We fit out hospitals and factories with internal transport systems, where porters still carry medicines, documents and small parts by hand.
We need an indoor delivery robot with lockable compartments, to sell and maintain as part of those systems.

1. Volume: 150 a year. Price to us: up to 16,000 euros each, with no more than 20,000 euros of dedicated tooling in all.
2. Four compartments, loaded from one side: two for a 600 x 400 x 220 mm tote each, two for a 400 x 300 x 220 mm tote each.
3. Payload 100 kg: 50 kg in one large compartment, 30 kg in the other, 20 kg shared by the small ones.
4. At most 650 mm wide, 1,100 mm long, 1,500 mm high and 140 kg empty. It turns on the spot within a 1.2 m circle.
5. At least 1 m/s on the level. Eight hours between charges at 48 V and a mean draw of 120 W.
6. Fully loaded, it climbs 1:12 ramps and crosses 10 mm sills.
7. Detection of people to ISO 3691-4, performance level d. It must stop short of stairs.
8. It charges at our existing dock, 150 mm high: three sprung contacts one above another, 13 mm apart, the middle one 89 mm above the floor; plus on top, pilot, minus; 10 A. The robot's contact faces are 42 x 7 mm and stand 15 mm proud of the panel around them.
9. Liquid spilt in a compartment must not reach the electrics.
10. Without power the doors stay locked, a key holder can open them, and one person can push the robot away.
11. Our technicians change the battery and drive wheels on site with hand tools, leaving the compartments in place.
12. We expect a maker with general machining, fabrication and assembly, and outside suppliers for castings, mouldings, forgings, extrusions, rubber, electronics and finishes.

# The design

**Stacking the totes**

The totes set the body. Two large ones end to end need 1,200 mm, over the length limit, so I stack them: 50 kg lowest, 30 kg above, and the small pair side by side on top. The floors lie at 315, 716 and 1,015 mm. A cabinet 580 mm wide takes a tote lengthwise.

One door across a 714 mm opening would swing some 700 mm into the corridor. I use pairs of 336 to 354 mm, so four compartments have six doors.

For turning, I compare a rear drive axle with a central one. With the axle 100 mm from the rear of a 940 mm base, the front corner sweeps a radius of √(840² + 247²) = 876 mm, a circle of 1.75 m. With the axle in the middle, the trim at the corner sweeps 533 mm, a circle of 1,065 mm. The middle wins, with castors at all four corners.

**Six wheels on an uneven floor**

Six rigid wheels would leave the drive wheels hanging in a dip. Sprung drive wheels are the usual cure. But stopping 215 kg at 2 m/s² takes 430 N, which at a friction of 0.6 needs 717 N on the tyres. Springs set for that would carry nearly two thirds of the empty robot's 1,128 N, and leave a tall body lightly held by its castors.

So each drive wheel shares a rocker with the front castor, without springs, and its grip grows with the load. The pivot lies 200 mm ahead of the axle. With the castors trailing, a load over the axle puts 411/611 of itself on the pivots and 139/339 of that on the drive wheels: 28 %. The drives' own weight brings this near 30 %. At 215 kg that is 633 N, so a stop may reach only 1.8 m/s². The scanners' fields allow for 1.5, to be tested with the load at the rear. Moving the pivot back would add grip, but the body would pitch sooner in a stop.

The swing is ±3.5° between rubber buffers. At the foot of a 1:12 ramp the rocker tilts 4.8° and the body 1.6°, so 3.2° is used.

On that ramp the robot needs 175 N for the slope and about 42 N for rolling: 217 N x 0.08 m / 2 = 8.7 N m per wheel. A 200 W servo of 0.64 N m through 20:1 gives 12.8 N m, or 11 after losses. The gearbox is rated 40 N m against a peak of 25. At 3,000 rpm the 160 mm wheels would run at 1.26 m/s; I hold them to 1.2. The spring brakes give 26 N m at each wheel, against 7 to park on the slope.

The wheel runs on two 6005 bearings in a hub on the rocker. The tyre's middle lies within the outer bearing's width, so the gearbox shaft carries little but torque.

With all 100 kg in the front halves, the pivots bear about 0.97 x 981 + 0.66 x 1,010 = 1,620 N. I allow 1,000 N on one side and double it for sills. The 20 mm pivot end then sees 2,000 x 19.8 / 781 = 51 MPa at its shoulder. Tripled for its sharp corner, that is 153 MPa, against a fatigue strength of some 235 for S355. The weld at the cheek sees 2,000 x 37 / 1,534 = 48 MPa; its fatigue life is still to be worked out.

The rockers are milled from 6061, 36 mm thick with a 12 mm web at the drive. A casting would save metal, but 300 a year don't repay a pattern when the bores need machining anyway.

**Frames and skins within 20,000 euros of tooling**

The tooling limit settles the structure. Base and cabinet are welded from S235 tube, sawn and drilled, with laser-cut, folded plate. Skirts and doors are folded steel; shelves and walls are 1.5 mm 5052, which saves mass high up. None needs its own press tool.

The two end covers are over a metre high. An injection mould for one would take more than the whole allowance, so they are vacuum formed in ABS. Front and rear come off one tool and differ only in their routing. That process asks for 3° of draft and generous radii. Cemented ribs beside each stop button carry a blow to the cabinet frame. The neck and the base's end shoulders are formed too, and the tyres need a mould.

The cabinet sits on four turned posts, each with one M8 bolt. Both frames are welded and can't match exactly, so the holes are 15.5 mm round 14 mm pilots, bridged by hardened washers.

**Spills, scanners and leads**

Between cabinet and base I leave an 18 mm slot, through which two 270° laser scanners see from opposite corners at 266 mm. Below it a closed neck cover sheds spills outward. Rubber rings seal the scanners and posts that pass through it, and an upstand behind the rim stops what creeps under. A gasketed lid beneath a floor hatch gives access to the servo drive.

Two 40-pole connectors in the neck join base and cabinet. Motor leads rise from the rockers in an arch that follows their swing. Latch leads run in closed channels behind the door rails, and no wire crosses a door hinge.

The hook latches hold without power. A key in the rear cover opens all six by Bowden cables. A pull knob lifts both brakes; it sits behind a locked cover that can't close while it is pulled.

**Building and servicing it**

The base frame is welded and coated first. The drives are built on their rockers on the bench and slide on to the pivot shaft from outside. Electrics, deck, skirts and neck follow, then the cabinet, doors, liners and skins.

For service, four screws free a side cover. The battery slides out sideways once its clamps are off. The side rails stop short of the wheels, so a jacked wheel comes off outward on five screws.

**Against the list**

- Price and tooling: not costed. Sawn tube, folded sheet and one forming tool for both end covers serve them; quotes for parts, three forming tools and a tyre mould must show it.
- Totes: met. Above the shelf lips, 226 mm is clear under the latches in the upper tiers and about 328 mm in the lowest. Open doors leave 663 mm for a large tote, 314 mm for a small one.
- Payload: to be tested; by calculation the pivot ends carry it, but their welds aren't shown to yet.
- Size: met, at about 585 x 975 x 1,350 mm over screw heads and stop buttons, of 650 x 1,100 x 1,500. Turning circle: met, 1,065 mm of 1,200. With the base widened to the full 650 mm it would be 2 x √(280² + 472²) = 1,098 mm.
- Mass: met, at an estimated 115 kg. That leaves 25 kg for ballast, the wider base and the new sensors.
- Speed: met, 1.2 m/s. Running time: met by calculation with a new battery, 48 x 24 / 120 = 9.6 hours; at 8 / 9.6 = 83 % of its capacity it must be changed.
- Ramp: the torque suffices, at 140 kg empty too: 8.7 x 240 / 215 = 9.7 N m of the 11. The grip needed is a friction of about 0.39, to be tested.
- Sills: 10 mm only when rolling, to be tested. From a standstill it is missed; I expect about 6 mm. There the computer makes it back off and take a run-up, to be tested too, above all with the sill between two axles: those 375 mm must also hold the slow start that stairs ask for.
- Detection of people: missed. The scanners that pass the neck's 84 mm wells are rated PL b. Larger ones rated PL d must replace them; room in the neck for their wider wells is still to be worked out.
- Stairs: to be tested. Sensors watch the floor 1.5 m ahead, and without a clear floor the robot creeps at 0.3 m/s. From there it stops in 60 mm, and the corner sensors lead the trailing castors by 101 mm. Just after a reversal that lead is only 29 mm, and after a turn on the spot 65 - 36 x 198 / 424 = 48 mm at one front castor, both too little at full creep. So whenever a drive wheel has reversed, and after each switch-on or push by hand, the safety controller holds the robot to 0.1 m/s until the castors have swung round, and it stops within 60 / 3 = 20 mm. Nothing senses their swing; the distance to allow for it must be measured.
- Dock: met; the bars have the asked size, pitch, height, order and 15 mm projection, and the plus lead is fused at 15 A for the 10 A.
- Spills: to be tested.
- Without power: locking is met by the latches, which need current only to open; the key's pull on six cables and pushing by hand are to be tested.
- Service: met by the layout.

Some weak spots remain; three must go. Empty, with its castors turned inward, the robot tips at an estimated side push of 145 N at 1.3 m. The base must grow wider and its castors with it, with ballast low down, within the 650 mm and 140 kg allowed; a tilt test has to settle how much, and whether that is enough. With all the load in front, a stop on the spring brakes alone can rock the body on to its buffers. Weaker brakes or ballast at the rear must prevent that; how much is to be worked out, as a stop within the scanners' fields still takes 240 x 1.5 x 0.08 / 2 = 14 N m at each wheel. There is no bumper, and nothing guards the sides below the scan plane. Sonars of PL d in the side covers must watch there; how near they see is to be tested. Their number, their leads past the wheels and their inputs are still to be worked out, as the safety controller has no socket free.

The model below doesn't have the wider base, the ballast, a safe stop on the brakes alone, the larger scanners, the side sonars or the 0.1 m/s limit yet. All of them must be made, and proved together with the run-up at sills and all the slow starts, before a robot is released.

design.py (build123d, millimetres) builds the pieces and their assembly, and ends with product, the parts list, where each made piece names the folder of its shop programs. Its other words: bodies: what moves as one, the first standing still; joins: how the copies of a body hold; joints: a tree, each at 0 in the pose drawn; stops: copies that meet at the end of a range; couples: gears, screws, belts and cables; rolls: how it runs on the floor; cables: drawn only; order: each copy with the way it comes from, and how far; show: about six seconds of the product at work; along: threaded on before the wire is fixed; carries: the load of its use; yearly: how many are made in a year; spec: the ratings, loads, sizes and flows of such a product; drives: what moves each axis; tools: tool points with their payload; tolerances: datums, sizes and fits that matter, by piece. Part 1 of 5:

FILE: design.py
"""Indoor locker delivery robot: a six-door cabinet on a differential-drive base. The front faces -y, the doors +x."""

import functools
import math

from build123d import *


WIDTH, LENGTH, HEIGHT = 580, 940, 1350
HALF = WIDTH / 2
SKIN = 1.5  # covers, walls and shelves
SEAM = 0.5  # half the gap between two covers
LEAD_IN = 0.5
SIDES = (-1, 1)
PASS = {3: 3.4, 4: 4.5, 5: 5.5, 6: 6.6, 8: 9}  # clearance holes
NUT_HOLE, NUT_SINK = {4: 6, 5: 7, 6: 9}, 0.4  # flush rivet nuts
CLINCH_HOLE = {3: 4.2, 4: 5.4, 5: 6.4}  # self-clinching nuts
RIVET_HOLE, RIVET_PASS = 4.1, 4.5  # in the piece that a rivet sets against, and in the sheet under its head
STANDOFF_HOLE, VENT_HOLE, WASHER_T, SMALL_WASHER_T = 4.2, 3.2, 1, 0.8

# Base covers
CLEARANCE, SKIRT_TOP, CORNER = 41, 188, 43
PARTING = 288  # end covers meet side covers
STRIP_Z, STRIP_H = 177, 11.5
SHOULDER_Z, SHOULDER_TOP, SHOULDER_IN, SHOULDER_T = 189, 232, 25, 3
SHOULDER_LAP, SHOULDER_CORNER, SHOULDER_SCREW_IN, SHOULDER_HOLE = 22, 30, 16, 6  # inside the neck
UPSTAND_IN, UPSTAND_W, UPSTAND_H, DRAIN_W = 4, 5, 8, 6  # a dam behind the neck's rim, and drains under the shoulder's seams
NECK_X, NECK_Y, NECK_CORNER, NECK_T = 242, 393, 62, 3
NECK_Z = SHOULDER_TOP + 0.1  # the formed rim is trimmed a little short
NECK_TOP = 257  # the scanners look out through the open slot between the neck and the cabinet
LID_Y, LID_OPENING, LID_LAP, GASKET_T, GASKET_SQUEEZE = -95, (204, 124), 20, 2, 0.6  # the way to the servo drive, safety controller and contactors
COVER_SCREW_Y, COVER_SCREW_ZS = 275, (64, 166)
VENT_Y, VENT_Z, VENT_H, VENT_W, VENT_PITCH, VENTS = 226, 119, 90, 4.5, 10.3, 7
SONAR_X, SONAR_Z, SONAR_L, SONAR_H, SONAR_EYES = 196, 157, 64, 28, 36
CONTACT_Z, BLOCK_W, BLOCK_H, BLOCK_T, BLOCK_R = 89, 63, 47, 17, 3
BAR_W, BAR_H, BAR_OUT, BAR_PITCH, BAR_SINK, BAR_R, BAR_PLAY = 42, 7, 15, 13, 2, 2, 0.2
SOCKET_X, SOCKET_BEZEL, SOCKET_CAP, SOCKET_HOLE = 105, 47, 29, 30.3
USB_YS, USB_Z, USB_SCREWS, USB_SLOT = (-375.5, -343.5), 158.5, 30, (7.5, 16)

# Cabinet skin
CABINET_Z, CABINET_Y, CHAMFER = 275, 384, 30
WAIST_Z, SHELL_T, SHELL_R, CREASE_R, DRAFT = 560, 3.2, 7, 6, 3
# Fascia rows: height, half width and depth of the flank, half width and depth of the front
FASCIA_ROWS = [(CABINET_Z, HALF, 426, 259, 460), (WAIST_Z, HALF, 402, 175, 483),
               (HEIGHT - CHAMFER, HALF, 402, 258, 446), (HEIGHT, HALF - CHAMFER, 394, 247, 412)]
WINDOW_Z, WINDOW_W, WINDOW_H, WINDOW_RADII, PANE_T, PANE_GAP = 1230, 279, 62, (12, 30), 3, 0.4
LONG_LIGHT, SHORT_LIGHT, LIGHT_W = ((148, 592), (205, 1125)), ((219, 310), (151, 537)), 11  # x and z of the ends
START_Z, START_HOLE, STOP_Z, STOP_HOLE = 877, 19.4, 813, 22.5
OPENING_Y, MULLION, DOOR_GAP, MEETING_GAP = 357, 35, 2, 1.5
WALL_SCREW_ZS, ROOF_SCREW_Y = (314, 597, 880), 353
SCREEN_Z, SCREEN_CUT, SCREEN_SCREWS = 1170, (232, 152), (246, 120)  # on the rear
READER_Z, READER_SCREWS, READER_HOLE = 1010, 56, 12
SPEAKER_Z, SPEAKER_D, GRILLE_D, GRILLE_PITCH = 690, 57, 4, 9
KEY_LOCK_AT = (-160, 900)  # opens all doors without power

# Base frame
TUBE, TUBE_WALL, BEAM_H = 30, 2, 40
FRAME_X = HALF - 2 * SKIN
RAIL_X, RAIL_BOTTOM = FRAME_X - TUBE / 2, CLEARANCE + SKIN
RAIL_Z, RAIL_TOP = RAIL_BOTTOM + TUBE / 2, RAIL_BOTTOM + TUBE
END_Y, END_L, CROSS_Y, CROSS_L = 405, 180, 230, 2 * (FRAME_X - TUBE)
RAIL_ENDS = (88, COVER_SCREW_Y - TUBE / 2)  # the side rails stop short of the wheels, which come off outward
DECK_T = 4
DECK_TOP = SHOULDER_TOP - SHOULDER_T
CAP_TOP = DECK_TOP + 2.7  # the formed caps are thinnest on top
BEAM_TOP = DECK_TOP - DECK_T
UPRIGHT_TOP = BEAM_TOP - BEAM_H
POST_X, POST_Y, POST_D, POST_SPIGOT, POST_PILOT, POST_HOLE = 140, 200, 24, 16, 14, 28
DECK_SCREW_YS = (-262, 0, 262)
TRUNK_Y, TRUNK_BODY, TRUNK_SCREWS, TRUNK_FLANGE_T, TRUNK_DEPTH, TRUNK_HOOD = 262, (56, 20), 78, 4, 20, (62, 26, 37)
NECK_PILLAR_L = NECK_TOP - NECK_T - DECK_TOP
BRIDGE_YS, BRIDGE_TOP, WING_XS, WING_Y = (CROSS_Y, 412), 120, (145, 160), 288
PLATE_T, BRACKET_T = 6, 2
SKIRT_SCREW_X, SKIRT_BRACKET_L, CONTACT_FOOT_X, BLOCK_SCREWS, BAR_SCREWS = 35, 270, 62, (53, 36), 24

# Stem castors 100 x 32, M12 x 25
CASTOR_X, CASTOR_Y = 198, 375
CASTOR_D, CASTOR_W, CASTOR_H, CASTOR_TRAIL, CASTOR_T = 100, 32, 128, 36, 2.5
CASTOR_HEAD, CASTOR_CUP, CASTOR_HUB, CASTOR_AXLE_D, STEM_D, STEM_L = 50, 5, 36, 8, 12, 25
CASTOR_BRACKET_W, CASTOR_BRACKET_T, NOSE_L, NOSE_T = 60, 4, 27, 22

# Drive wheels
TRACK, WHEEL_D, WHEEL_W = 460, 160, 45
AXLE_Z = WHEEL_D / 2
# Rockers and what they carry. Each links a drive wheel with a front castor, so that all six wheels stay on the floor without springs.
# The pivot lies so far forward that the body keeps its rear castors down in a stop; the drive wheels bear nearly a third of the weight
RIM_D, RIM_WALL, WEB_T, TYRE_R = 136, 5, 6, 5
ARM_W, ARM_WEB, ARM_L, ARM_R, ARM_STEP, ARM_SLOPE, ARM_FILLET = 36, 12, 200, 42, 86, 5, 12
ARM_KNEE, ARM_WAIST = (-262, 95), (-190, 105)
ARM_X = CASTOR_X + ARM_WEB / 2
PIVOT_Z, SWING = RAIL_Z, 3.5  # the drive wheels rise or sink 17 against the castors; the foot of a 1:12 ramp asks for 16
PIVOT_D, PIVOT_BAR, BUSH_D, BUSH_L, BUSH_FLANGE, ARM_PLAY = 20, 25, 23, 16.5, 1.5, 0.3
PIVOT_SHOULDER, PIVOT_END = (CASTOR_X + s * (ARM_W / 2 + BUSH_FLANGE + ARM_PLAY) for s in SIDES)
CHEEK_X = POST_X + TUBE / 2
BUFFER_D, BUFFER_H, BUFFER_STUD, BUFFER_FLAT = 25, 10, 12, 46
STOP_XS, STOP_Y, STOP_UNDER = (POST_X - 5, CASTOR_X + ARM_W / 2), 105, UPRIGHT_TOP - BEAM_H  # the buffers behind the pivot
FLANGE, PILOT, FLANGE_PCD, SHAFT_D, KEY, KEY_L = 60, 50, 70, 14, 5, 20  # 60 mm servo flange; key DIN 6885
GEARBOX_L, MOTOR_L, BRAKE_L, ENCODER_L, RATIO = 76, 62, 30, 16, 20
GEARBOX_X = ARM_X - ARM_WEB
MOTOR_X = GEARBOX_X - GEARBOX_L
BEARING_BORE, BEARING_D, BEARING_W, SPACER_L = 25, 47, 12, 5  # 6005-2RS
BEARING_END = 2 * BEARING_W + SPACER_L
HUB_D, HUB_L, HUB_FLANGE_T = 58, 34, 6
RIM_Z = (TRACK - WHEEL_W) / 2 - ARM_X
WEB_Z = RIM_Z + WHEEL_W - WEB_T
WHEEL_PILOT, WHEEL_PCD, WHEEL_SCREWS = 28, 44, 5

# Electrics of the base
BATTERY, BATTERY_Y, BATTERY_SCREWS, BATTERY_SCREW_H = (500, 126, 106), 155, 70, 22
BATTERY_Z = RAIL_TOP + BRACKET_T
FLOOR_Z, FLOOR_YS = RAIL_TOP + BRACKET_T, (5 - CROSS_Y, -44)
SERVO_AT, SERVO_SCREWS, SAFETY_AT, SAFETY_SCREWS = (0, -94), (160, 44), (0, -180), 144
CONTACTOR_ATS, RESISTOR_AT, EAR_PITCH = ((-110, -180), (-110, -86), (110, -180)), (110, -86), 60  # two for the drive, one for the dock
FUSE_XS, FUSE_Y = (-120, -44), 382  # all fuses of the base stand behind the rear skirt
POWER_AT, POWER_BOARD, POWER_HOLES = (-82, 324), (150, 56), (140, 46)
IO_BOARD, IO_HOLES, BOARD_T, BOARD_R, BOARD_HOLE, STANDOFF_L = (130, 70), (120, 60), 1.6, 2, 3.2, 10
BAY_Y, DAMPER_GRID, DAMPER_H, COMPUTER_X, COMPUTER_SCREWS, BASE_BOARD_X = 348, (272, 84), 15, -68, (90, 70), 62
TRAY_TOP = BRIDGE_TOP + DAMPER_H + BRACKET_T
CONVERTER_XS, CONVERTER_Y, CONVERTER_SCREWS = (30, 98), 340, 84
FAN, FAN_T, FAN_HOLES, FAN_X, FAN_PLATE, FILTER_T = 60, 15, 50, 261, 36, 5
GUARD_SLOT, GUARD_PITCH = 5.5, 8
PANEL_X, PANEL_Y, PANEL_Z, PANEL_PITCH, PANEL_WINDOW = 85, 440, 145, 70, (136, 50)  # main switch and brake release, sunk behind a locked cover in the rear skirt
SWITCH_COVER_LAP, SWITCH_COVER_PLAY, SWITCH_COVER_DEPTH, LOCK_D, LOCK_FLATS = 5, 0.4, 10, 19, 16  # cam lock 19 with flats 16
CLIFF_Z, CLIFF_OFF, CLIFF, CLIFF_SCREWS, CLIFF_EYE = 100, 10, (36, 14, 14), 26, 8  # inside the skirt's corners
SCANNER_X, SCANNER_Y, SCANNER_Z, SCANNER_SCREWS, SCANNER_COLLAR = 180, 318, 203, 40, 56
SCANNER_WELL, LEVEL_SIDE, LEVEL_PITCH, LEVEL_T = 84, 63, 49, 4  # a scanner on its plate lifts out through its well
LEVEL_GAP = SCANNER_Z - UPRIGHT_TOP - 2 * LEVEL_T
DRIP_T, DRIP_LAP, DRIP_GRIP = 2, 7, 0.5
IMU_Y, IMU_SCREWS = 0, 44

# Cabinet frame
BAR, BAR_WALL, RAIL_H, END_BEARER_W = 20, 1.5, 40, 30
STILE_X, STILE_Y = HALF - SKIN - BAR / 2, CABINET_Y - SKIN - BAR / 2
BEARER_L, SIDE_L = 2 * STILE_X - BAR, 2 * STILE_Y - BAR
LEVELS = (CABINET_Z + RAIL_H, 716, 1015, 1314)  # tops of the four rails
RIVET_X, BOLT_HOLE, BOLT_ACCESS, WALL_RIVET_YS = 160, 15.5, 25, (-340, -170, 0, 170, 340)
HEAVY_WASHER_D, HEAVY_WASHER_T = 23, 4  # DIN 6340 M8; it bridges the hole round a neck post's pilot
SHELF_PLAY = 3  # shelves and hatches pass between the welded posts, clear of the beads
VENT_OFF = 85  # from the middle of a tube, clear of its rivets
HATCH_EDGE, HATCH_SCREW_XS, FLOOR_SCREW_X, FINGER_HOLE, FINGER_AT = 222, (-245, -20, 200), 245, 22, (140, 100)  # the way to the cabinet's bolts, its plugs and the scanners
BLOCK_ZS, BLOCK_X, BLOCK_SIZE = (400, 830, 1190), 255, (42, 12, 30)
INSERT_D, INSERT_L, INSERT_HEAD, INSERT_HEAD_T = 5.6, 8, 8, 1  # the liner bears on the insert's head, and not on the plastic
LOCK_BOARD_AT, ROUTER_AT, ROUTER_SCREWS = (90, 900), (-110, 1110), 70
CAMERA_TILT, CAMERA_FOLD_Z, CAMERA_REACH, CAMERA_SCREWS, CAMERA_RIVETS = 40, 1219, 48, 45, (120, 1200)  # it sees the floor from 0.5 m ahead
FLOOR_SENSOR_X, FLOOR_SENSOR, FLOOR_SENSOR_SCREWS = 68, (40, 25, 25), 28  # beside the camera; they watch the floor 1.5 m ahead
GROMMET_HOLE, LEAD_X, TRUNK_Z, CLAMP_ZS, CLAMP_H = 14, 234, CABINET_Z + 11, (360, 580, 770), 10
RIB_X, RIB_T, RIB_DEPTH = 40, 4, 22

# Doors behind their faces
DOOR_T, DOOR_DEPTH, HEEL, DOOR_SWING = 1, 17, 12, 105  # the gap at the heel stays under 8, too narrow for a finger
HINGE_X, HINGE_Y = HALF - DOOR_DEPTH / 2, OPENING_Y - DOOR_GAP - HEEL
HINGE_D, HINGE_L, HINGE_NECK, HINGE_NECK_L, HINGE_BLOCK, HINGE_BLOCK_L = 6, 7, 8, 8.5, 12, 28
HINGE_SCREW_ZS = (15.5, 29.5)  # from the pin's shoulder
HINGE_SETTING, HINGE_PLAY = 2, 0.5  # each pin is set by this much up, down and sideways; end play of a door as set
DOOR_BUSH_D, COLLAR_T = 8, 1
LATCH_Y, LATCH_X, LATCH_SWING, LATCH_SCREWS, LATCH_LEAD, LATCH_PULL = 60, 251.5, 25, ((-35, -24), (4, 24)), -35, -60
LATCH_SETTING, NUT_PLATE_W, NUT_PLATE_T = 3, 12, 5  # the latch slides in slots until the door is flush
CHANNEL_X, CHANNEL_DROP, STRIKER_DROP, STRIKER_SCREWS, STRIKER_T = 180, RAIL_H, 8, 24, 3
STRIKER_SLOT = (5.4, 8.4)  # on M3 it gives 1.2 each way across, and 2.7 up and down: a door's setting and its end play
PARTITION_TOP = HEIGHT - SKIN - 1  # the top tier's channel and divider end just under the roof
SHEATH_SLOT_Y, SHEATH_SLOT = 49, (8, 18)  # a release cable rises from its latch's hood into the channel
BUMPER_D, BUMPER_H = 24, 8
QUADRANT_R, QUADRANT_T, QUADRANT_L, QUADRANT_HOOK, QUADRANT_PLAY = 75, 3, 243, 14, 2.5
BUMPER_OFF = (DOOR_DEPTH + BUMPER_D) / 2
OPEN_STOP_ANGLE = math.degrees(math.asin((BUMPER_OFF + 2) / QUADRANT_R))  # from the shut leaf, about the hinge
SHUT_STOP = (HINGE_X - BUMPER_OFF, 108)
OPEN_STOP = (HINGE_X - BUMPER_OFF - 2, HINGE_Y - QUADRANT_R * math.cos(math.radians(OPEN_STOP_ANGLE)))
SEAL_T, SEAL_SQUEEZE, LIP_H, LIP_L = 6, 2, 10, 650  # the lip of a shelf holds the load back, and carries the doors' seal
LIP_X = HALF - DOOR_DEPTH - SEAL_T + SEAL_SQUEEZE
OPENINGS = [(low + COLLAR_T, high - RAIL_H - COLLAR_T) for low, high in zip(LEVELS, LEVELS[1:])]

UP, DOWN, RIGHT, LEFT, BACK, FORE = (0, 0, 1), (0, 0, -1), (1, 0, 0), (-1, 0, 0), (0, 1, 0), (0, -1, 0)
STANDING = (Align.CENTER, Align.CENTER, Align.MIN)
CUT = Mode.SUBTRACT


# ---------------------------------------------------------------- Features that many pieces share

def at(point, way=UP, across=None):
    """A place whose z points along way."""
    return Location(Plane(point, x_dir=across, z_dir=way))


def turned_by(angle):
    return Location((0, 0, 0), (0, 0, angle))


def grid(x, y, z=0):
    return [(i * x / 2, j * y / 2, z) for i in SIDES for j in SIDES]


def board_screws(pattern, z=0):
    """One at each corner, and one in the middle of each long edge."""
    return grid(*pattern, z) + [(0, s * pattern[1] / 2, z) for s in SIDES]


def ring(diameter, count, z=0, start=0):
    turns = [math.radians(start + 360 * k / count) for k in range(count)]
    return [(diameter / 2 * math.cos(a), diameter / 2 * math.sin(a), z) for a in turns]


def pegs(points, d, length, way=UP, mode=Mode.ADD):
    with Locations(*[at(p, way) for p in points]):
        Cylinder(d / 2, length, align=STANDING, mode=mode)


def holes(points, d, depth, way=DOWN):
    pegs(points, d, depth, way, CUT)


def nut_holes(points, d, way=DOWN):
    """Countersunk holes for rivet nuts, through one wall of a tube."""
    r = NUT_HOLE[d] / 2
    holes(points, 2 * r, TUBE_WALL, way)
    with Locations(*[at(p, way) for p in points]):
        Cone(r + NUT_SINK, r, NUT_SINK, align=STANDING, mode=CUT)


def block(xs, ys, zs, mode=Mode.ADD):
    with Locations((sum(xs) / 2, sum(ys) / 2, sum(zs) / 2)):
        Box(abs(xs[1] - xs[0]), abs(ys[1] - ys[0]), abs(zs[1] - zs[0]), mode=mode)


def about(middle, size):
    return middle - size / 2, middle + size / 2


def outline(points, plane=Plane.XY, r=0):
    with BuildSketch(plane) as sketch:
        Polygon(*points, align=None)
        if r:
            fillet(sketch.vertices(), r)
    return sketch.sketch


def rounded(w, h, r, plane=Plane.XY, middle=(0, 0)):
    with BuildSketch(plane) as sketch:
        with Locations(middle):
            SlotOverall(w, h) if r == h / 2 else RectangleRounded(w, h, r)
    return sketch.sketch


def half_section(points):
    """Radius and height of each corner of a turned piece."""
    return outline(points, Plane.XZ)


def octagon(x, y, corner):
    quarter = [(x, y - corner), (x - corner, y)]
    half = quarter + [(-a, b) for a, b in quarter[::-1]]
    return half + [(-a, -b) for a, b in half]


def inset_corner(corner, inset):
    return corner - inset * (2 - math.sqrt(2))


def box_section(plane, w, h, wall):
    with BuildSketch(plane) as sketch:
        RectangleRounded(w, h, wall + 1)
        RectangleRounded(w - 2 * wall, h - 2 * wall, 1, mode=CUT)
    return sketch.sketch


def folded(plane, points, t, r=None):
    """Section of a bent sheet: the points follow one face, the metal lies to their left, r is the inside radius."""
    points, r = [Vector(p) for p in points], r or t
    ways = [(b - a).normalized() for a, b in zip(points, points[1:])]
    left = [Vector(-w.Y, w.X) for w in ways]
    mitres = [left[0], *((a + b) / (1 + a.dot(b)) for a, b in zip(left, left[1:])), left[-1]]
    others = [p + m * t for p, m in zip(points, mitres)]
    with BuildSketch(plane) as sketch:
        Polygon(*points, *others[::-1], align=None)
        for p, q, a, b in zip(points[1:], others[1:], ways, ways[1:]):
            outside, inside = (p, q) if a.cross(b).Z > 0 else (q, p)
            fillet(sketch.vertices().sort_by_distance(outside)[0], r + t)
            fillet(sketch.vertices().sort_by_distance(inside)[0], r)
    return sketch.sketch


def hat(plane, crown, height, foot, t):
    """Top-hat section: the feet stand on the sketch's x axis."""
    c = crown / 2
    return folded(plane, [(-c - foot, 0), (-c + t, 0), (-c + t, height - t), (c - t, height - t), (c - t, 0), (c + foot, 0)], t)


def hexagon(across_flats, z):
    with BuildSketch(Plane.XY.offset(z)) as sketch:
        RegularPolygon(across_flats / 2, 6, major_radius=False)
    return sketch.sketch


# ---------------------------------------------------------------- Base frame: MIG-welded tube and plate

def make_side_rail():
    with BuildPart() as rail:
        extrude(box_section(Plane.XZ.offset(-RAIL_ENDS[0]), TUBE, TUBE, TUBE_WALL), RAIL_ENDS[1] - RAIL_ENDS[0], dir=BACK)
        nut_holes([(0, y, TUBE / 2) for y in about(BATTERY_Y, BATTERY_SCREWS)], 5)
    return rail.part


def make_cross_member():
    """The holes take the rockers' front buffers in the front one, and vent the other two."""
    with BuildPart() as member:
        extrude(box_section(Plane.YZ, TUBE, TUBE, TUBE_WALL), CROSS_L / 2, both=True)
        nut_holes([(s * CASTOR_X, 0, -TUBE / 2) for s in SIDES], 6, UP)
    return member.part


def make_tie_member():
    """Ties the cheeks together, and carries the front spine."""
    with BuildPart() as member:
        extrude(box_section(Plane.YZ, TUBE, TUBE, TUBE_WALL), CHEEK_X, both=True)
        holes([(0, 0, -TUBE / 2)], VENT_HOLE, TUBE_WALL, UP)
    return member.part


def make_stop_member():
    """Reaches out from under a deck beam, behind the cheek, and carries a rocker's rear buffer."""
    with BuildPart() as member:
        extrude(box_section(Plane.YZ.offset(STOP_XS[0]), TUBE, BEAM_H, TUBE_WALL), STOP_XS[1] - STOP_XS[0])
        nut_holes([(CASTOR_X, 0, -BEAM_H / 2)], 6, UP)
    return member.part


def make_spine():
    with BuildPart() as spine:
        extrude(box_section(Plane.XZ, TUBE, TUBE, TUBE_WALL), (END_Y - CROSS_Y - TUBE) / 2, both=True)
        holes([(0, 0, -TUBE / 2)], VENT_HOLE, TUBE_WALL, UP)
    return spine.part


def make_end_member():
    with BuildPart() as member:
        extrude(box_section(Plane.YZ, TUBE, TUBE, TUBE_WALL), END_L / 2, both=True)
        nut_holes([(s * SKIRT_SCREW_X, 0, -TUBE / 2) for s in SIDES], 4, UP)
        nut_holes([(s * CONTACT_FOOT_X, -TUBE / 2, 0) for s in SIDES], 5, BACK)
    return member.part


def make_upright():
    with BuildPart() as upright:
        extrude(box_section(Plane.XY, TUBE, TUBE, TUBE_WALL), UPRIGHT_TOP - RAIL_BOTTOM)
        nut_holes([(TUBE / 2, 0, z - RAIL_BOTTOM) for z in COVER_SCREW_ZS], 4, LEFT)
    return upright.part


def make_deck_beam():
    with BuildPart() as beam:
        extrude(box_section(Plane.XZ, TUBE, BEAM_H, TUBE_WALL), COVER_SCREW_Y + TUBE / 3, both=True)
        holes([(0, s * POST_Y, BEAM_H / 2) for s in SIDES], POST_SPIGOT + 0.5, BEAM_H)
        nut_holes([(0, y, BEAM_H / 2) for y in DECK_SCREW_YS], 5)
    return beam.part


POST_H, POST_END, POST_THREAD = CABINET_Z - BEAM_TOP, -BEAM_H - 3, 20
POST_TOP = POST_H + TUBE_WALL - 0.3


def make_neck_post():
    """Its spigot passes through the deck beam and is welded below; its pilot locates the cabinet."""
    r, spigot, pilot, end = POST_D / 2, POST_SPIGOT / 2, POST_PILOT / 2, POST_END
    with BuildPart() as post:
        revolve(half_section([(0, end), (spigot - 1, end), (spigot, end + 1), (spigot, 0), (r, 0), (r, POST_H),
                              (pilot, POST_H), (pilot, POST_TOP - 0.8), (pilot - 0.8, POST_TOP), (0, POST_TOP)]), Axis.Z)
        holes([(0, 0, POST_TOP)], 8, POST_THREAD)
        holes([(0, 0, POST_TOP)], 6.8, POST_THREAD + 5)
    return post.part


def ears(pitch):
    return [(0, y, 0) for y in about(0, pitch)]


DAMPER_POINTS = [(x, y - BAY_Y) for x, y, _ in grid(*DAMPER_GRID)]
BAY_POINTS = [(x, y) for x in CONVERTER_XS for y in about(CONVERTER_Y, CONVERTER_SCREWS)] + [(x, FUSE_Y) for middle in FUSE_XS for x in about(middle, EAR_PITCH)]
POWER_POINTS = [(POWER_AT[0] + x, POWER_AT[1] + y) for x, y, _ in board_screws(POWER_HOLES)]


def bridge(wing):
    """Drawn as at the rear. Its legs stand between the castors, and its wings reach over their wheels."""
    (near, far), leg = BRIDGE_YS, RAIL_TOP - BRIDGE_TOP
    root = far - 2 * BRACKET_T
    with BuildPart() as sheet:
        extrude(folded(Plane.YZ, [(far, leg), (far, 0), (near, 0), (near, leg)], BRACKET_T), END_L / 2, both=True)
        extrude(rounded(2 * wing, root - WING_Y, 3, middle=(0, (root + WING_Y) / 2)), -BRACKET_T)
        extrude(rounded(END_L - 50, 36, 18, middle=(0, (near + WING_Y) / 2 + 3)), -BRACKET_T, mode=CUT)
    return sheet.part


def make_front_bridge():
    with BuildPart() as sheet:
        add(bridge(WING_XS[0]))
        holes([(x, -y) for x, y in DAMPER_POINTS], CLINCH_HOLE[4], BRACKET_T)
    return sheet.part


def make_rear_bridge():
    with BuildPart() as sheet:
        add(bridge(WING_XS[1]))
        holes(BAY_POINTS, CLINCH_HOLE[4], BRACKET_T)
        holes(POWER_POINTS, STANDOFF_HOLE, BRACKET_T)
    return sheet.part


def make_switch_panel():
    """Stands on the rear bridge, so far behind the window in the rear skirt that both knobs end inside it."""
    foot, top = BRIDGE_YS[1] - 21, PANEL_Z + PANEL_WINDOW[1] / 2 + 12
    with BuildPart() as panel:
        extrude(folded(Plane.YZ, [(foot, BRIDGE_TOP), (PANEL_Y, BRIDGE_TOP), (PANEL_Y, top)], BRACKET_T), PANEL_PITCH, both=True)
        holes([(x, PANEL_Y, PANEL_Z) for x in about(0, PANEL_PITCH)], STOP_HOLE, BRACKET_T, FORE)
    return panel.part


def make_castor_bracket():
    """A channel that hooks under the rear cross member and carries a rear castor."""
    w, tip, (front, back), under_side = CASTOR_BRACKET_W / 2, CASTOR_Y + NOSE_L, about(COVER_SCREW_Y, TUBE), UPRIGHT_TOP - TUBE
    side = [(front, CASTOR_H), (tip, CASTOR_H), (tip, CASTOR_H + NOSE_T), (back + 20, UPRIGHT_TOP), (back, UPRIGHT_TOP), (back, under_side), (front, under_side)]
    with BuildPart() as bracket:
        extrude(folded(Plane.XZ, [(-w, UPRIGHT_TOP), (-w, CASTOR_H), (w, CASTOR_H), (w, UPRIGHT_TOP)], CASTOR_BRACKET_T), tip, dir=BACK)
        extrude(outline(side, Plane.YZ), w, both=True, mode=Mode.INTERSECT)
        holes([(0, CASTOR_Y, CASTOR_H)], STEM_D + 0.5, CASTOR_BRACKET_T, UP)
    return bracket.part


def make_cheek():
    """Hangs from a deck beam and holds the pivot shaft. x runs rearward from the pivot, y upward."""
    front, back, foot = ARM_L - CROSS_Y - TUBE / 2, ARM_L - STOP_Y - TUBE / 2, -PIVOT_BAR / 2 - 7
    top = UPRIGHT_TOP + BEAM_H / 2 - PIVOT_Z
    with BuildPart() as cheek:
        with BuildSketch() as side:
            Polygon((front, foot), (back, foot), (back, top), (front, top), align=None)
            fillet(side.vertices().sort_by_distance((back, foot))[0], TUBE)
            Circle(PIVOT_BAR / 2 + 0.15, mode=CUT)
        extrude(amount=PLATE_T)
        extrude(outline([(front + TUBE, 40), (back - TUBE, 40), (back - TUBE, 110), (front + TUBE, 110)], r=10), PLATE_T, mode=CUT)
    return cheek.part


PIVOT_RUN, PIVOT_THREAD = PIVOT_D - 0.04, 20


def make_pivot_shaft():
    """Turned before it is welded through both cheeks, so the frame needs no machining. A rocker slides on to each end."""
    r, bar = PIVOT_RUN / 2, PIVOT_BAR / 2
    end = [(bar, PIVOT_SHOULDER), (r, PIVOT_SHOULDER), (r, PIVOT_END - 1), (r - 1, PIVOT_END), (0, PIVOT_END)]
    with BuildPart() as shaft:
        revolve(half_section([(a, -b) for a, b in end[::-1]] + end), Axis.Z)
        for s in SIDES:
            holes([(0, 0, s * PIVOT_END)], 8, PIVOT_THREAD, (0, 0, -s))
            holes([(0, 0, s * PIVOT_END)], 6.8, PIVOT_THREAD + 5, (0, 0, -s))
    return shaft.part


FLOOR_POINTS = [(SERVO_AT[0] + x, SERVO_AT[1] + y) for x, y, _ in grid(*SERVO_SCREWS)] + [(x, SAFETY_AT[1]) for x in about(SAFETY_AT[0], SAFETY_SCREWS)]
FLOOR_POINTS += [(x, y) for x, middle in (*CONTACTOR_ATS, RESISTOR_AT) for y in about(middle, EAR_PITCH)]


def make_floor_plate():
    front, back = FLOOR_YS
    with BuildPart() as plate:
        extrude(folded(Plane.YZ, [(front, -BRACKET_T), (back, -BRACKET_T), (back, 15)], BRACKET_T), CHEEK_X, both=True)
        holes(FLOOR_POINTS, CLINCH_HOLE[4], BRACKET_T)
    return plate.part


def make_battery_tray():
    w = BATTERY[1] / 2 + 2 * BRACKET_T
    with BuildPart() as tray:
        extrude(folded(Plane.YZ, [(-w, 20), (-w, 0), (w, 0), (w, 20)], BRACKET_T), FRAME_X - 4, both=True)
        holes(grid(2 * RAIL_X, BATTERY_SCREWS), 9, BRACKET_T, UP)
        for x in (-150, 0, 150):
            extrude(rounded(120, 70, 15, middle=(x, 0)), BRACKET_T, mode=CUT)
    return tray.part


def make_fan_plate():
    """x runs rearward from the fan's axis, y upward."""
    front = VENT_Y - COVER_SCREW_Y + TUBE / 2
    with BuildPart() as plate:
        with BuildSketch() as side:
            Polygon((front, -FAN_PLATE), (FAN_PLATE, -FAN_PLATE), (FAN_PLATE, FAN_PLATE), (front, FAN_PLATE), align=None)
            fillet(side.vertices().group_by(Axis.X)[-1], 8)
            for row in range(-3, 4):  # finger guard
                with Locations((0, row * GUARD_PITCH)):
                    SlotOverall(2 * round(math.sqrt((FAN / 2 - 1) ** 2 - (row * GUARD_PITCH) ** 2)), GUARD_SLOT, mode=CUT)
        extrude(amount=BRACKET_T)
        holes(grid(FAN_HOLES, FAN_HOLES), CLINCH_HOLE[4], BRACKET_T, UP)
    return plate.part


LEVEL_POINTS = grid(LEVEL_PITCH, LEVEL_PITCH)[1:]  # the leads leave over the fourth corner


def make_scanner_bracket():
    beam_side, root, r = CHEEK_X + 6 - SCANNER_X, COVER_SCREW_Y - 8 - SCANNER_Y, LEVEL_SIDE / 2 + 2
    with BuildPart() as bracket:
        extrude(outline([(beam_side, root), (r, root), (r, r), (-r, r), (-r, -5), (beam_side, -20)], r=4), LEVEL_T)
        holes(LEVEL_POINTS, 4, LEVEL_T, UP)
    return bracket.part


# ---------------------------------------------------------------- Rocker: x points rearward from the axle, y upward from the floor

def stop_height(face, y):
    """Height of the flat that meets a buffer's face at the end of the swing."""
    swing = math.radians(SWING)
    return round(PIVOT_Z + (face - PIVOT_Z) * math.cos(swing) - (abs(y - ARM_L) + BUFFER_D / 2) * math.sin(swing), 2)


def rocker_corners():
    """From under the hub, forward round the nose that carries the castor, and back over both buffers' flats to the top of the hub."""
    front, rear = stop_height(UPRIGHT_TOP - TUBE - BUFFER_H, COVER_SCREW_Y), stop_height(STOP_UNDER - BUFFER_H, STOP_Y)
    (tip, throat), nose_top = about(-CASTOR_Y, 2 * NOSE_L), CASTOR_H + NOSE_T
    shoulder = Vector(0, AXLE_Z) + Vector(0, ARM_R).rotate(Axis.Z, -ARM_SLOPE)
    brow = shoulder.X - (rear - shoulder.Y) / math.tan(math.radians(ARM_SLOPE))
    return [(0, AXLE_Z - ARM_R), (-ARM_L - 20, AXLE_Z - ARM_R), ARM_KNEE, (throat, CASTOR_H), (tip, CASTOR_H), (tip, nose_top), (throat + 8, nose_top),
            *((x, front) for x in about(-COVER_SCREW_Y, BUFFER_FLAT)), ARM_WAIST, (-STOP_Y - BUFFER_FLAT / 2, rear), (brow, rear), (shoulder.X, shoulder.Y)]


def rocker_outline():
    corners = rocker_corners()
    with BuildSketch() as side:
        with BuildLine():
            Polyline(*corners)
            ThreePointArc(corners[-1], (ARM_R, AXLE_Z), corners[0])
        make_face()
        for k, corner in enumerate(corners[1:-1], 1):
            fillet(side.vertices().sort_by_distance(corner)[0], 2 if k in (4, 5) else ARM_FILLET)
    return side.sketch


def make_rocker():  # the same piece left and right
    with BuildPart() as rocker:
        extrude(rocker_outline(), ARM_W / 2, both=True)
        for s in SIDES:  # the gearbox and the hub are screwed to the web that is left
            block((-ARM_STEP, ARM_R), (0, CASTOR_H + NOSE_T), (s * ARM_WEB / 2, s * ARM_W / 2), CUT)
        holes([(0, AXLE_Z, ARM_WEB / 2)], PILOT, ARM_WEB)
        holes([(-ARM_L, PIVOT_Z, ARM_W / 2)], BUSH_D, ARM_W)
        chamfer(rocker.edges().filter_by(GeomType.CIRCLE).filter_by(lambda e: e.is_closed), LEAD_IN)
        holes([(x, AXLE_Z + y, ARM_WEB / 2) for x, y, _ in ring(FLANGE_PCD, 4, start=45)], PASS[5], ARM_WEB)
        holes([(-CASTOR_Y, CASTOR_H, 0)], STEM_D, NOSE_T, BACK)
    return rocker.part


# ---------------------------------------------------------------- Drive: z is the axle, outward from the outer face of the rocker's web; x points rearward

CLIP_47, CLIP_25 = (49.5, 1.75), (23.9, 1.2)  # groove diameter and ring thickness, DIN 472 and 471
HUB_GROOVE, HUB_BORE, HUB_PILOT, HUB_PILOT_L = (BEARING_END + 0.4, BEARING_END + 0.5 + CLIP_47[1]), 42, PILOT - 0.02, 5


def make_hub():
    seat, pilot, barrel, groove, bore = BEARING_D / 2, HUB_PILOT / 2, HUB_D / 2, CLIP_47[0] / 2, HUB_BORE / 2
    with BuildPart() as hub:
        revolve(half_section([(bore, -HUB_PILOT_L), (pilot - 0.5, -HUB_PILOT_L), (pilot, 0.5 - HUB_PILOT_L), (pilot, 0), (ARM_R, 0), (ARM_R, HUB_FLANGE_T), (barrel, HUB_FLANGE_T),
                              (barrel, HUB_L - 0.5), (barrel - 0.5, HUB_L), (seat + 0.5, HUB_L), (seat, HUB_L - 0.5),
                              (seat, HUB_GROOVE[1]), (groove, HUB_GROOVE[1]), (groove, HUB_GROOVE[0]), (seat, HUB_GROOVE[0]), (seat, 0), (bore, 0)]), Axis.Z)
        holes(ring(FLANGE_PCD, 4, start=45), PASS[5], HUB_FLANGE_T, UP)
    return hub.part


AXLE_END, AXLE_FLANGE, AXLE_FLANGE_T, AXLE_SHOULDER, AXLE_RELIEF, AXLE_KEYED, KEYWAY_TO = -4, 58, 7, 30, 20, 24, 9.3
AXLE_GROOVE, AXLE_SEAT, AXLE_PILOT, AXLE_TIP = (-CLIP_25[1] - 0.2, -0.1), BEARING_BORE, WHEEL_PILOT - 0.04, WEB_Z + 5


def make_axle():
    seat, groove, pilot, flange = AXLE_SEAT / 2, CLIP_25[0] / 2, AXLE_PILOT / 2, WEB_Z - AXLE_FLANGE_T
    with BuildPart() as axle:
        revolve(half_section([(SHAFT_D / 2 + 0.5, AXLE_END), (seat - 0.5, AXLE_END), (seat, AXLE_END + 0.5), (seat, AXLE_GROOVE[0]), (groove, AXLE_GROOVE[0]),
                              (groove, AXLE_GROOVE[1]), (seat, AXLE_GROOVE[1]), (seat, BEARING_END), (AXLE_SHOULDER / 2, BEARING_END), (AXLE_SHOULDER / 2, flange),
                              (AXLE_FLANGE / 2, flange), (AXLE_FLANGE / 2, WEB_Z), (pilot, WEB_Z), (pilot, AXLE_TIP - 0.5), (pilot - 0.5, AXLE_TIP),
                              (AXLE_RELIEF / 2, AXLE_TIP), (AXLE_RELIEF / 2, AXLE_KEYED), (SHAFT_D / 2, AXLE_KEYED), (SHAFT_D / 2, AXLE_END + 0.5)]), Axis.Z)
        block((0, KEYWAY_TO), about(0, KEY), (AXLE_END, AXLE_KEYED), CUT)
        holes(ring(WHEEL_PCD, WHEEL_SCREWS, WEB_Z), 6, AXLE_FLANGE_T)
    return axle.part


SPACER_D, SPACER_BORE = 30, BEARING_BORE + 0.2


def make_bearing_spacer():
    with BuildPart() as spacer:
        Cylinder(SPACER_D / 2, SPACER_L, align=STANDING)
        Hole(SPACER_BORE / 2)
    return spacer.part


SINK_6 = 13.5  # countersink for ISO 10642 M6


def make_rim():
    r, bore, face = RIM_D / 2, WHEEL_PILOT / 2, WEB_Z + WEB_T
    with BuildPart() as rim:
        revolve(half_section([(r - RIM_WALL, RIM_Z), (r, RIM_Z), (r, face), (bore, face), (bore, WEB_Z + 0.5), (bore + 0.5, WEB_Z), (r - RIM_WALL, WEB_Z)]), Axis.Z)
        with Locations(*ring(WHEEL_PCD, WHEEL_SCREWS, face)):
            CounterSinkHole(PASS[6] / 2, SINK_6 / 2, WEB_T, 90)
    return rim.part


def make_tyre():  # non-marking silica-filled rubber, vulcanised on to the rim; such wheels often have cast polyurethane instead
    with BuildPart() as tyre:
        with Locations((0, 0, RIM_Z)):
            Cylinder(WHEEL_D / 2, WHEEL_W, align=STANDING)
        fillet(tyre.edges().filter_by(GeomType.CIRCLE), TYRE_R)
        Hole(RIM_D / 2)
    return tyre.part


def sleeve(outside, bore, length):
    with BuildPart() as part:
        Cylinder(outside / 2, length, align=STANDING)
        Hole(bore / 2)
    return part.part


# ---------------------------------------------------------------- Trays and brackets of the base

def make_battery_clamp():
    foot = FRAME_X - 4 - BATTERY[0] / 2
    with BuildPart() as clamp:
        extrude(folded(Plane.XZ, [(0, BATTERY_SCREW_H + 12), (0, 0), (foot, 0)], BRACKET_T), BATTERY_SCREWS / 2 + 12, both=True)
        holes([(RAIL_X - BATTERY[0] / 2, y, 0) for y in about(0, BATTERY_SCREWS)], 6.6, BRACKET_T, UP)
        holes([(0, y, BATTERY_SCREW_H) for y in about(0, BATTERY_SCREWS / 2)], 6.6, BRACKET_T, RIGHT)
    return clamp.part


def make_electronics_tray():
    w = DAMPER_GRID[1] / 2 + 14
    with BuildPart() as tray:
        extrude(folded(Plane.YZ, [(w, -13), (w, 0), (-w, 0), (-w, -13)], BRACKET_T), DAMPER_GRID[0] / 2 + 9, both=True)
        holes(grid(*DAMPER_GRID), PASS[4], BRACKET_T)
        holes([(COMPUTER_X + x, y, 0) for x, y, _ in grid(*COMPUTER_SCREWS)], PASS[3], BRACKET_T)
        holes([(BASE_BOARD_X + x, y, 0) for x, y, _ in board_screws(IO_HOLES)], STANDOFF_HOLE, BRACKET_T)
    return tray.part


SCANNER_POINTS = ring(SCANNER_SCREWS, 2, start=-45)


def make_levelling_plate():
    """Three screws from above draw it down on rubber sleeves and so set the scan plane."""
    with BuildPart() as plate:
        extrude(rounded(LEVEL_SIDE, LEVEL_SIDE, 7), -LEVEL_T)
        holes(LEVEL_POINTS, PASS[4], LEVEL_T)
        holes(SCANNER_POINTS, PASS[3], LEVEL_T)
    return plate.part


SLEEVE_D, SLEEVE_BORE, SLEEVE_SQUEEZE = 14, 4.5, 2


def make_levelling_sleeve():  # drawn as cut, before it is squeezed
    return sleeve(SLEEVE_D, SLEEVE_BORE, LEVEL_GAP + SLEEVE_SQUEEZE)


def shoulder_screws(end):
    x, y = NECK_X - SHOULDER_SCREW_IN, NECK_Y - SHOULDER_SCREW_IN
    return [(s * a, end * b, CAP_TOP) for s in SIDES for a, b in ((x, PARTING + 14), (90, y))]


def flank_screws(side):
    return [(side * (NECK_X - SHOULDER_SCREW_IN), y, SHOULDER_TOP) for y in (-240, 0, 240)]


SHOULDER_POINTS = [p for s in SIDES for p in shoulder_screws(s)] + [p for s in SIDES for p in flank_screws(s)]


POST_POINTS, WELL_POINTS = grid(2 * POST_X, 2 * POST_Y), [(s * SCANNER_X, s * SCANNER_Y, 0) for s in SIDES]
TRUNK_POINTS = [(x, e * TRUNK_Y, 0) for e in SIDES for x in about(0, TRUNK_SCREWS)]


def trunk_hole(end, plane=Plane.XY):
    return rounded(TRUNK_BODY[0] + 2, TRUNK_BODY[1] + 2, 4, plane, (0, end * TRUNK_Y))


def make_deck():
    """Closed over both circuit boards. What runs into a seam of the shoulder drops through a slot in its edge, clear of the electrics."""
    inset = SHOULDER_IN + 8
    with BuildPart() as deck:
        extrude(outline(octagon(HALF - inset, LENGTH / 2 - inset, inset_corner(CORNER, inset)), r=6), -DECK_T)
        holes(POST_POINTS, POST_HOLE, DECK_T)
        holes(WELL_POINTS, SCANNER_WELL, DECK_T)
        holes([(s * POST_X, y, 0) for s in SIDES for y in DECK_SCREW_YS], 6.6, DECK_T)
        holes([(x, y, 0) for x, y, _ in SHOULDER_POINTS + TRUNK_POINTS], 4, DECK_T)
        holes([(x, IMU_Y, 0) for x in about(0, IMU_SCREWS)], 3, DECK_T)
        for s in SIDES:
            extrude(trunk_hole(s), -DECK_T, mode=CUT)
            extrude(rounded(220, 200, 20, middle=(0, s * 135)), -DECK_T, mode=CUT)
            extrude(rounded(44, 480, 20, middle=(s * 190, 0)), -DECK_T, mode=CUT)
        for x, y, _ in grid(WIDTH, 2 * PARTING):
            extrude(rounded(2 * (HALF - NECK_X + SHOULDER_SCREW_IN), DRAIN_W, DRAIN_W / 2, middle=(x, y)), -DECK_T, mode=CUT)
    return deck.part


# ---------------------------------------------------------------- Covers of the base, drawn at their height above the floor

def end_line(grown=0):
    """The outline of the front cover, from its left end to its right."""
    x, y, corner = HALF + grown, LENGTH / 2 + grown, inset_corner(CORNER, -grown)
    left = [(-x, -PARTING - SEAM), (-x, corner - y), (corner - x, -y)]
    return left + [(-a, b) for a, b in left[::-1]]


def end_skirt():
    with BuildPart() as skirt:
        extrude(folded(Plane.XY.offset(CLEARANCE), end_line(), SKIN), SKIRT_TOP - CLEARANCE)
        for s in SIDES:
            extrude(rounded(SONAR_L - 3.6, SONAR_H - 3.6, SONAR_H / 2 - 1.8, Plane.XZ.offset(LENGTH / 2), (s * SONAR_X, SONAR_Z)), -SKIN, mode=CUT)
    return skirt.part


def make_front_skirt():
    with BuildPart() as skirt:
        add(end_skirt())
        extrude(rounded(BLOCK_W + 3, BLOCK_H + 3, 1.5, Plane.XZ.offset(LENGTH / 2), (0, CONTACT_Z)), -SKIN, mode=CUT)
        holes([(SOCKET_X, -LENGTH / 2, CONTACT_Z)], SOCKET_HOLE, SKIN, BACK)
        for y in USB_YS:
            extrude(rounded(*USB_SLOT, 1, Plane.YZ.offset(HALF), (y, USB_Z)), -SKIN, mode=CUT)
            holes([(HALF, y, z) for z in about(USB_Z, USB_SCREWS)], PASS[3], SKIN, LEFT)
    return skirt.part


def make_rear_skirt():
    with BuildPart() as skirt:
        add(end_skirt())
        extrude(rounded(*PANEL_WINDOW, 1, Plane.XZ.offset(LENGTH / 2), (-PANEL_X, PANEL_Z)), -SKIN, mode=CUT)
    return skirt.part


def lock_section(play=0.0):
    """The cam lock's barrel, with its two flats."""
    with BuildSketch() as section:
        Circle(LOCK_D / 2 + play)
        Rectangle(LOCK_FLATS + 2 * play, 2 * LOCK_D, mode=Mode.INTERSECT)
    return section.sketch


def make_switch_cover():
    """Laps the window above and below, and its two flanges stand in it; it can't be shut on a pulled brake knob. z points out of the robot."""
    (width, height), bend = PANEL_WINDOW, 2 * SKIN
    x = width / 2 - SWITCH_COVER_PLAY
    with BuildPart() as cover:
        extrude(rounded(2 * (x - bend), height + 2 * SWITCH_COVER_LAP, 3), -SKIN)
        extrude(folded(Plane.XZ, [(x, -SWITCH_COVER_DEPTH), (x, 0), (-x, 0), (-x, -SWITCH_COVER_DEPTH)], SKIN), height / 2 - SWITCH_COVER_PLAY, both=True)
        extrude(lock_section(0.1), -SKIN, mode=CUT)
    return cover.part


def make_skirt_tab():
    """Spot welded inside the skirt; the side cover's screws clamp it. x points away from the side cover."""
    with BuildPart() as tab:
        extrude(rounded(56, COVER_SCREW_ZS[1] - COVER_SCREW_ZS[0] + 32, 3, middle=(15, 0)), SKIN)
        holes([(0, y, 0) for y in about(0, COVER_SCREW_ZS[1] - COVER_SCREW_ZS[0])], 6, SKIN, UP)
    return tab.part

def make_skirt_bracket():
    """Spot welded inside the skirt, whose lower edge it stiffens; it is cut back where the castors swivel."""
    reach, w = LENGTH / 2 - SKIN - END_Y, SKIRT_BRACKET_L / 2
    half = [(w, 0), (w, 24), (SKIRT_SCREW_X + 20, reach + 10)]
    with BuildPart() as bracket:
        extrude(folded(Plane.YZ, [(0, 20), (0, 0), (reach + 10, 0)], SKIN), w, both=True)
        extrude(outline(half + [(-x, y) for x, y in half[::-1]]), 20, mode=Mode.INTERSECT)
        holes([(s * SKIRT_SCREW_X, reach, 0) for s in SIDES], 6, SKIN, UP)
    return bracket.part


def make_cliff_bracket():
    """Spot welded inside a corner of the skirt, above a castor's sweep. The sensor's eye is at the origin, and y points inward."""
    with BuildPart() as bracket:
        extrude(folded(Plane.YZ, [(-CLIFF_OFF, 20), (-CLIFF_OFF, -SKIN), (CLIFF[1] / 2 + 1, -SKIN)], SKIN), CLIFF[0] / 2 + 2, both=True)
        holes([(0, 0, 0)], CLIFF_EYE, SKIN)
        holes([(x, 0, 0) for x in about(0, CLIFF_SCREWS)], PASS[3], SKIN)
    return bracket.part


def make_side_cover():
    with BuildPart() as cover:
        extrude(folded(Plane.XZ, [(-16, CLEARANCE), (0, CLEARANCE), (0, SKIRT_TOP), (-16, SKIRT_TOP)], SKIN), PARTING - SEAM, both=True)
        with BuildSketch(Plane.YZ):
            with Locations((-VENT_Y, VENT_Z), (VENT_Y, VENT_Z)), GridLocations(VENT_PITCH, 0, VENTS, 1):
                Rectangle(VENT_W, VENT_H)
        extrude(amount=-SKIN, mode=CUT)
        holes([(0, s * COVER_SCREW_Y, z) for s in SIDES for z in COVER_SCREW_ZS], 5.5, SKIN, LEFT)
    return cover.part


def make_air_filter():
    with BuildPart() as pad:
        extrude(rounded(VENTS * VENT_PITCH - 2, VENT_H + 2, 3), FILTER_T)
    return pad.part


def make_end_strip():
    """The trim round the top of the skirt."""
    with BuildPart() as strip:
        extrude(folded(Plane.XY.offset(STRIP_Z), end_line(SKIN), SKIN, 2 * SKIN), STRIP_H)
    return strip.part


def make_side_strip():
    with BuildPart() as strip:
        Box(2 * (PARTING - SEAM), STRIP_H, SKIN, align=STANDING)
    return strip.part


SLOPE = math.atan2(SHOULDER_IN, SHOULDER_TOP - SHOULDER_Z)


def shoulder_body(wall=0.0, below=0.0):
    """The sloping octagon, less a wall, carried on below its rim."""
    def level(z):
        inset = (z - SHOULDER_Z) * math.tan(SLOPE) + wall / math.cos(SLOPE)
        return outline(octagon(HALF - inset, LENGTH / 2 - inset, inset_corner(CORNER, inset)), Plane.XY.offset(z))
    with BuildPart() as body:
        loft([level(SHOULDER_Z - below), level(DECK_TOP if wall else CAP_TOP)], ruled=True)
        fillet(body.edges().filter_by(lambda e: e.center().Z > SHOULDER_Z), SHOULDER_T + 2 - wall)
    return body.part


def shoulder_opening():
    return outline(octagon(NECK_X - SHOULDER_LAP, NECK_Y - SHOULDER_LAP, SHOULDER_CORNER), Plane.XY.offset(SHOULDER_TOP), 8)


def make_shoulder_cap():
    with BuildPart() as cap:
        add(shoulder_body())
        add(shoulder_body(SHOULDER_T, 2), mode=CUT)
        split(bisect_by=Plane.XZ.offset(PARTING + SEAM), keep=Keep.TOP)
        extrude(shoulder_opening(), -SHOULDER_T, mode=CUT)
        holes(shoulder_screws(-1), SHOULDER_HOLE, SHOULDER_T)
    return cap.part


def make_shoulder_flank():
    rim = SHOULDER_Z + SHOULDER_T * math.sin(SLOPE)
    section = [(HALF - (rim - SHOULDER_Z) * math.tan(SLOPE), rim), (HALF - SHOULDER_IN, SHOULDER_TOP), (NECK_X - SHOULDER_LAP, SHOULDER_TOP)]
    with BuildPart() as flank:
        extrude(folded(Plane.XZ, section, SHOULDER_T), PARTING - SEAM, both=True)
        holes(flank_screws(1), SHOULDER_HOLE, SHOULDER_T)
    return flank.part


def make_upstand():
    """Bonded on the shoulder just inside the neck's rim, so that what runs under the rim goes no further."""
    def edge(inset):
        return outline(octagon(NECK_X - inset, NECK_Y - inset, inset_corner(NECK_CORNER, inset)), Plane.XY.offset(CAP_TOP), 16 - inset)
    with BuildPart() as upstand:
        extrude(edge(UPSTAND_IN), UPSTAND_H)
        extrude(edge(UPSTAND_IN + UPSTAND_W), UPSTAND_H, mode=CUT)
    return upstand.part


def neck_body(wall=0.0, below=0.0):
    """The neck's octagon with its draft, less a wall, carried on below its rim."""
    def level(z):
        inset = (z - NECK_Z) * LEAN + wall
        return outline(octagon(NECK_X - inset, NECK_Y - inset, inset_corner(NECK_CORNER, inset)), Plane.XY.offset(z))
    with BuildPart() as body:
        loft([level(NECK_Z - below), level(NECK_TOP - wall)], ruled=True)
        fillet(body.edges().filter_by(lambda e: e.center().Z > NECK_Z + 1), NECK_T + 2 - wall)
    return body.part


LID = tuple(side + 2 * LID_LAP for side in LID_OPENING)
LID_POINTS = [(i * (LID[0] - LID_LAP) / 2, LID_Y + j * (LID[1] - LID_LAP) / 2, 0) for j in (-1, 0, 1) for i in (-1, 0, 1) if i or j]


def lid_opening():
    return rounded(*LID_OPENING, 10, middle=(0, LID_Y))


def neck_openings():
    with BuildSketch() as sketch:
        for points, d in ((WELL_POINTS, SCANNER_WELL), (POST_POINTS, POST_HOLE), (TRUNK_POINTS + LID_POINTS, SHOULDER_HOLE)):
            with Locations(*points):
                Circle(d / 2)
        for end in SIDES:
            add(trunk_hole(end))
        add(lid_opening())
    return sketch.sketch


def make_neck_cover():
    """The black neck. Its closed top sheds what is spilt in the lockers outward over the shoulder."""
    with BuildPart() as cover:
        add(neck_body())
        add(neck_body(NECK_T, 2), mode=CUT)
        with BuildSketch(Plane.XY.offset(NECK_TOP)):
            add(neck_openings())
        extrude(amount=-NECK_T, mode=CUT)
    return cover.part


def lid_plate(thickness, hole, opening=False):
    with BuildPart() as plate:
        extrude(rounded(*LID, 10, middle=(0, LID_Y)), thickness)
        holes(LID_POINTS, hole, thickness, UP)
        if opening:
            extrude(lid_opening(), thickness, mode=CUT)
    return plate.part


def make_service_lid():
    """Lifts out between a floor beam and a bearer, once the front half of the lowest floor is up."""
    return lid_plate(SKIN, PASS[4])


def make_lid_gasket():  # soft enough for the thin lid to squeeze it between the screws too; drawn as cut
    return lid_plate(GASKET_T, PASS[4], opening=True)


def make_lid_frame():  # bonded under the neck's top, and tapped for the lid's screws
    return lid_plate(DECK_T, 4, opening=True)


def drip_ring(hole, grips):
    """Is stretched over what stands through the neck cover, and lies on the rim of its hole."""
    return sleeve(hole + 2 * DRIP_LAP, grips - DRIP_GRIP, DRIP_T)


def make_scanner_seal():
    return drip_ring(SCANNER_WELL, SCANNER_COLLAR)


def make_post_seal():
    return drip_ring(POST_HOLE, POST_D)


# Docking contact: z points out of the robot, y upward

CONTACT_STAND = LENGTH / 2 - BLOCK_T - END_Y - TUBE / 2
BAR_POINTS = [(x, k * BAR_PITCH, 0) for k in (-1, 0, 1) for x in about(0, BAR_SCREWS)]
TERMINAL_POINTS = [(0, k * BAR_PITCH, 0) for k in (-1, 0, 1)]
BAR_THREAD, BLOCK_THREAD, TERMINAL_HOLE, TERMINAL_L = 9, 9, 7, 20


def make_contact_bracket():
    below = CONTACT_Z - RAIL_BOTTOM - 3
    with BuildPart() as bracket:
        extrude(hat(Plane.XZ.offset(below), BLOCK_W + 23, CONTACT_STAND, 30, BRACKET_T), below + BLOCK_H / 2 + 3, dir=BACK)
        extrude(rounded(BAR_SCREWS + 14, 2 * BAR_PITCH + 12, 4, Plane.XY.offset(CONTACT_STAND)), -BRACKET_T, mode=CUT)
        holes(grid(*BLOCK_SCREWS, CONTACT_STAND), PASS[4], BRACKET_T)
        holes([(s * CONTACT_FOOT_X, RAIL_Z - CONTACT_Z, 0) for s in SIDES], 6.6, BRACKET_T, UP)
    return bracket.part
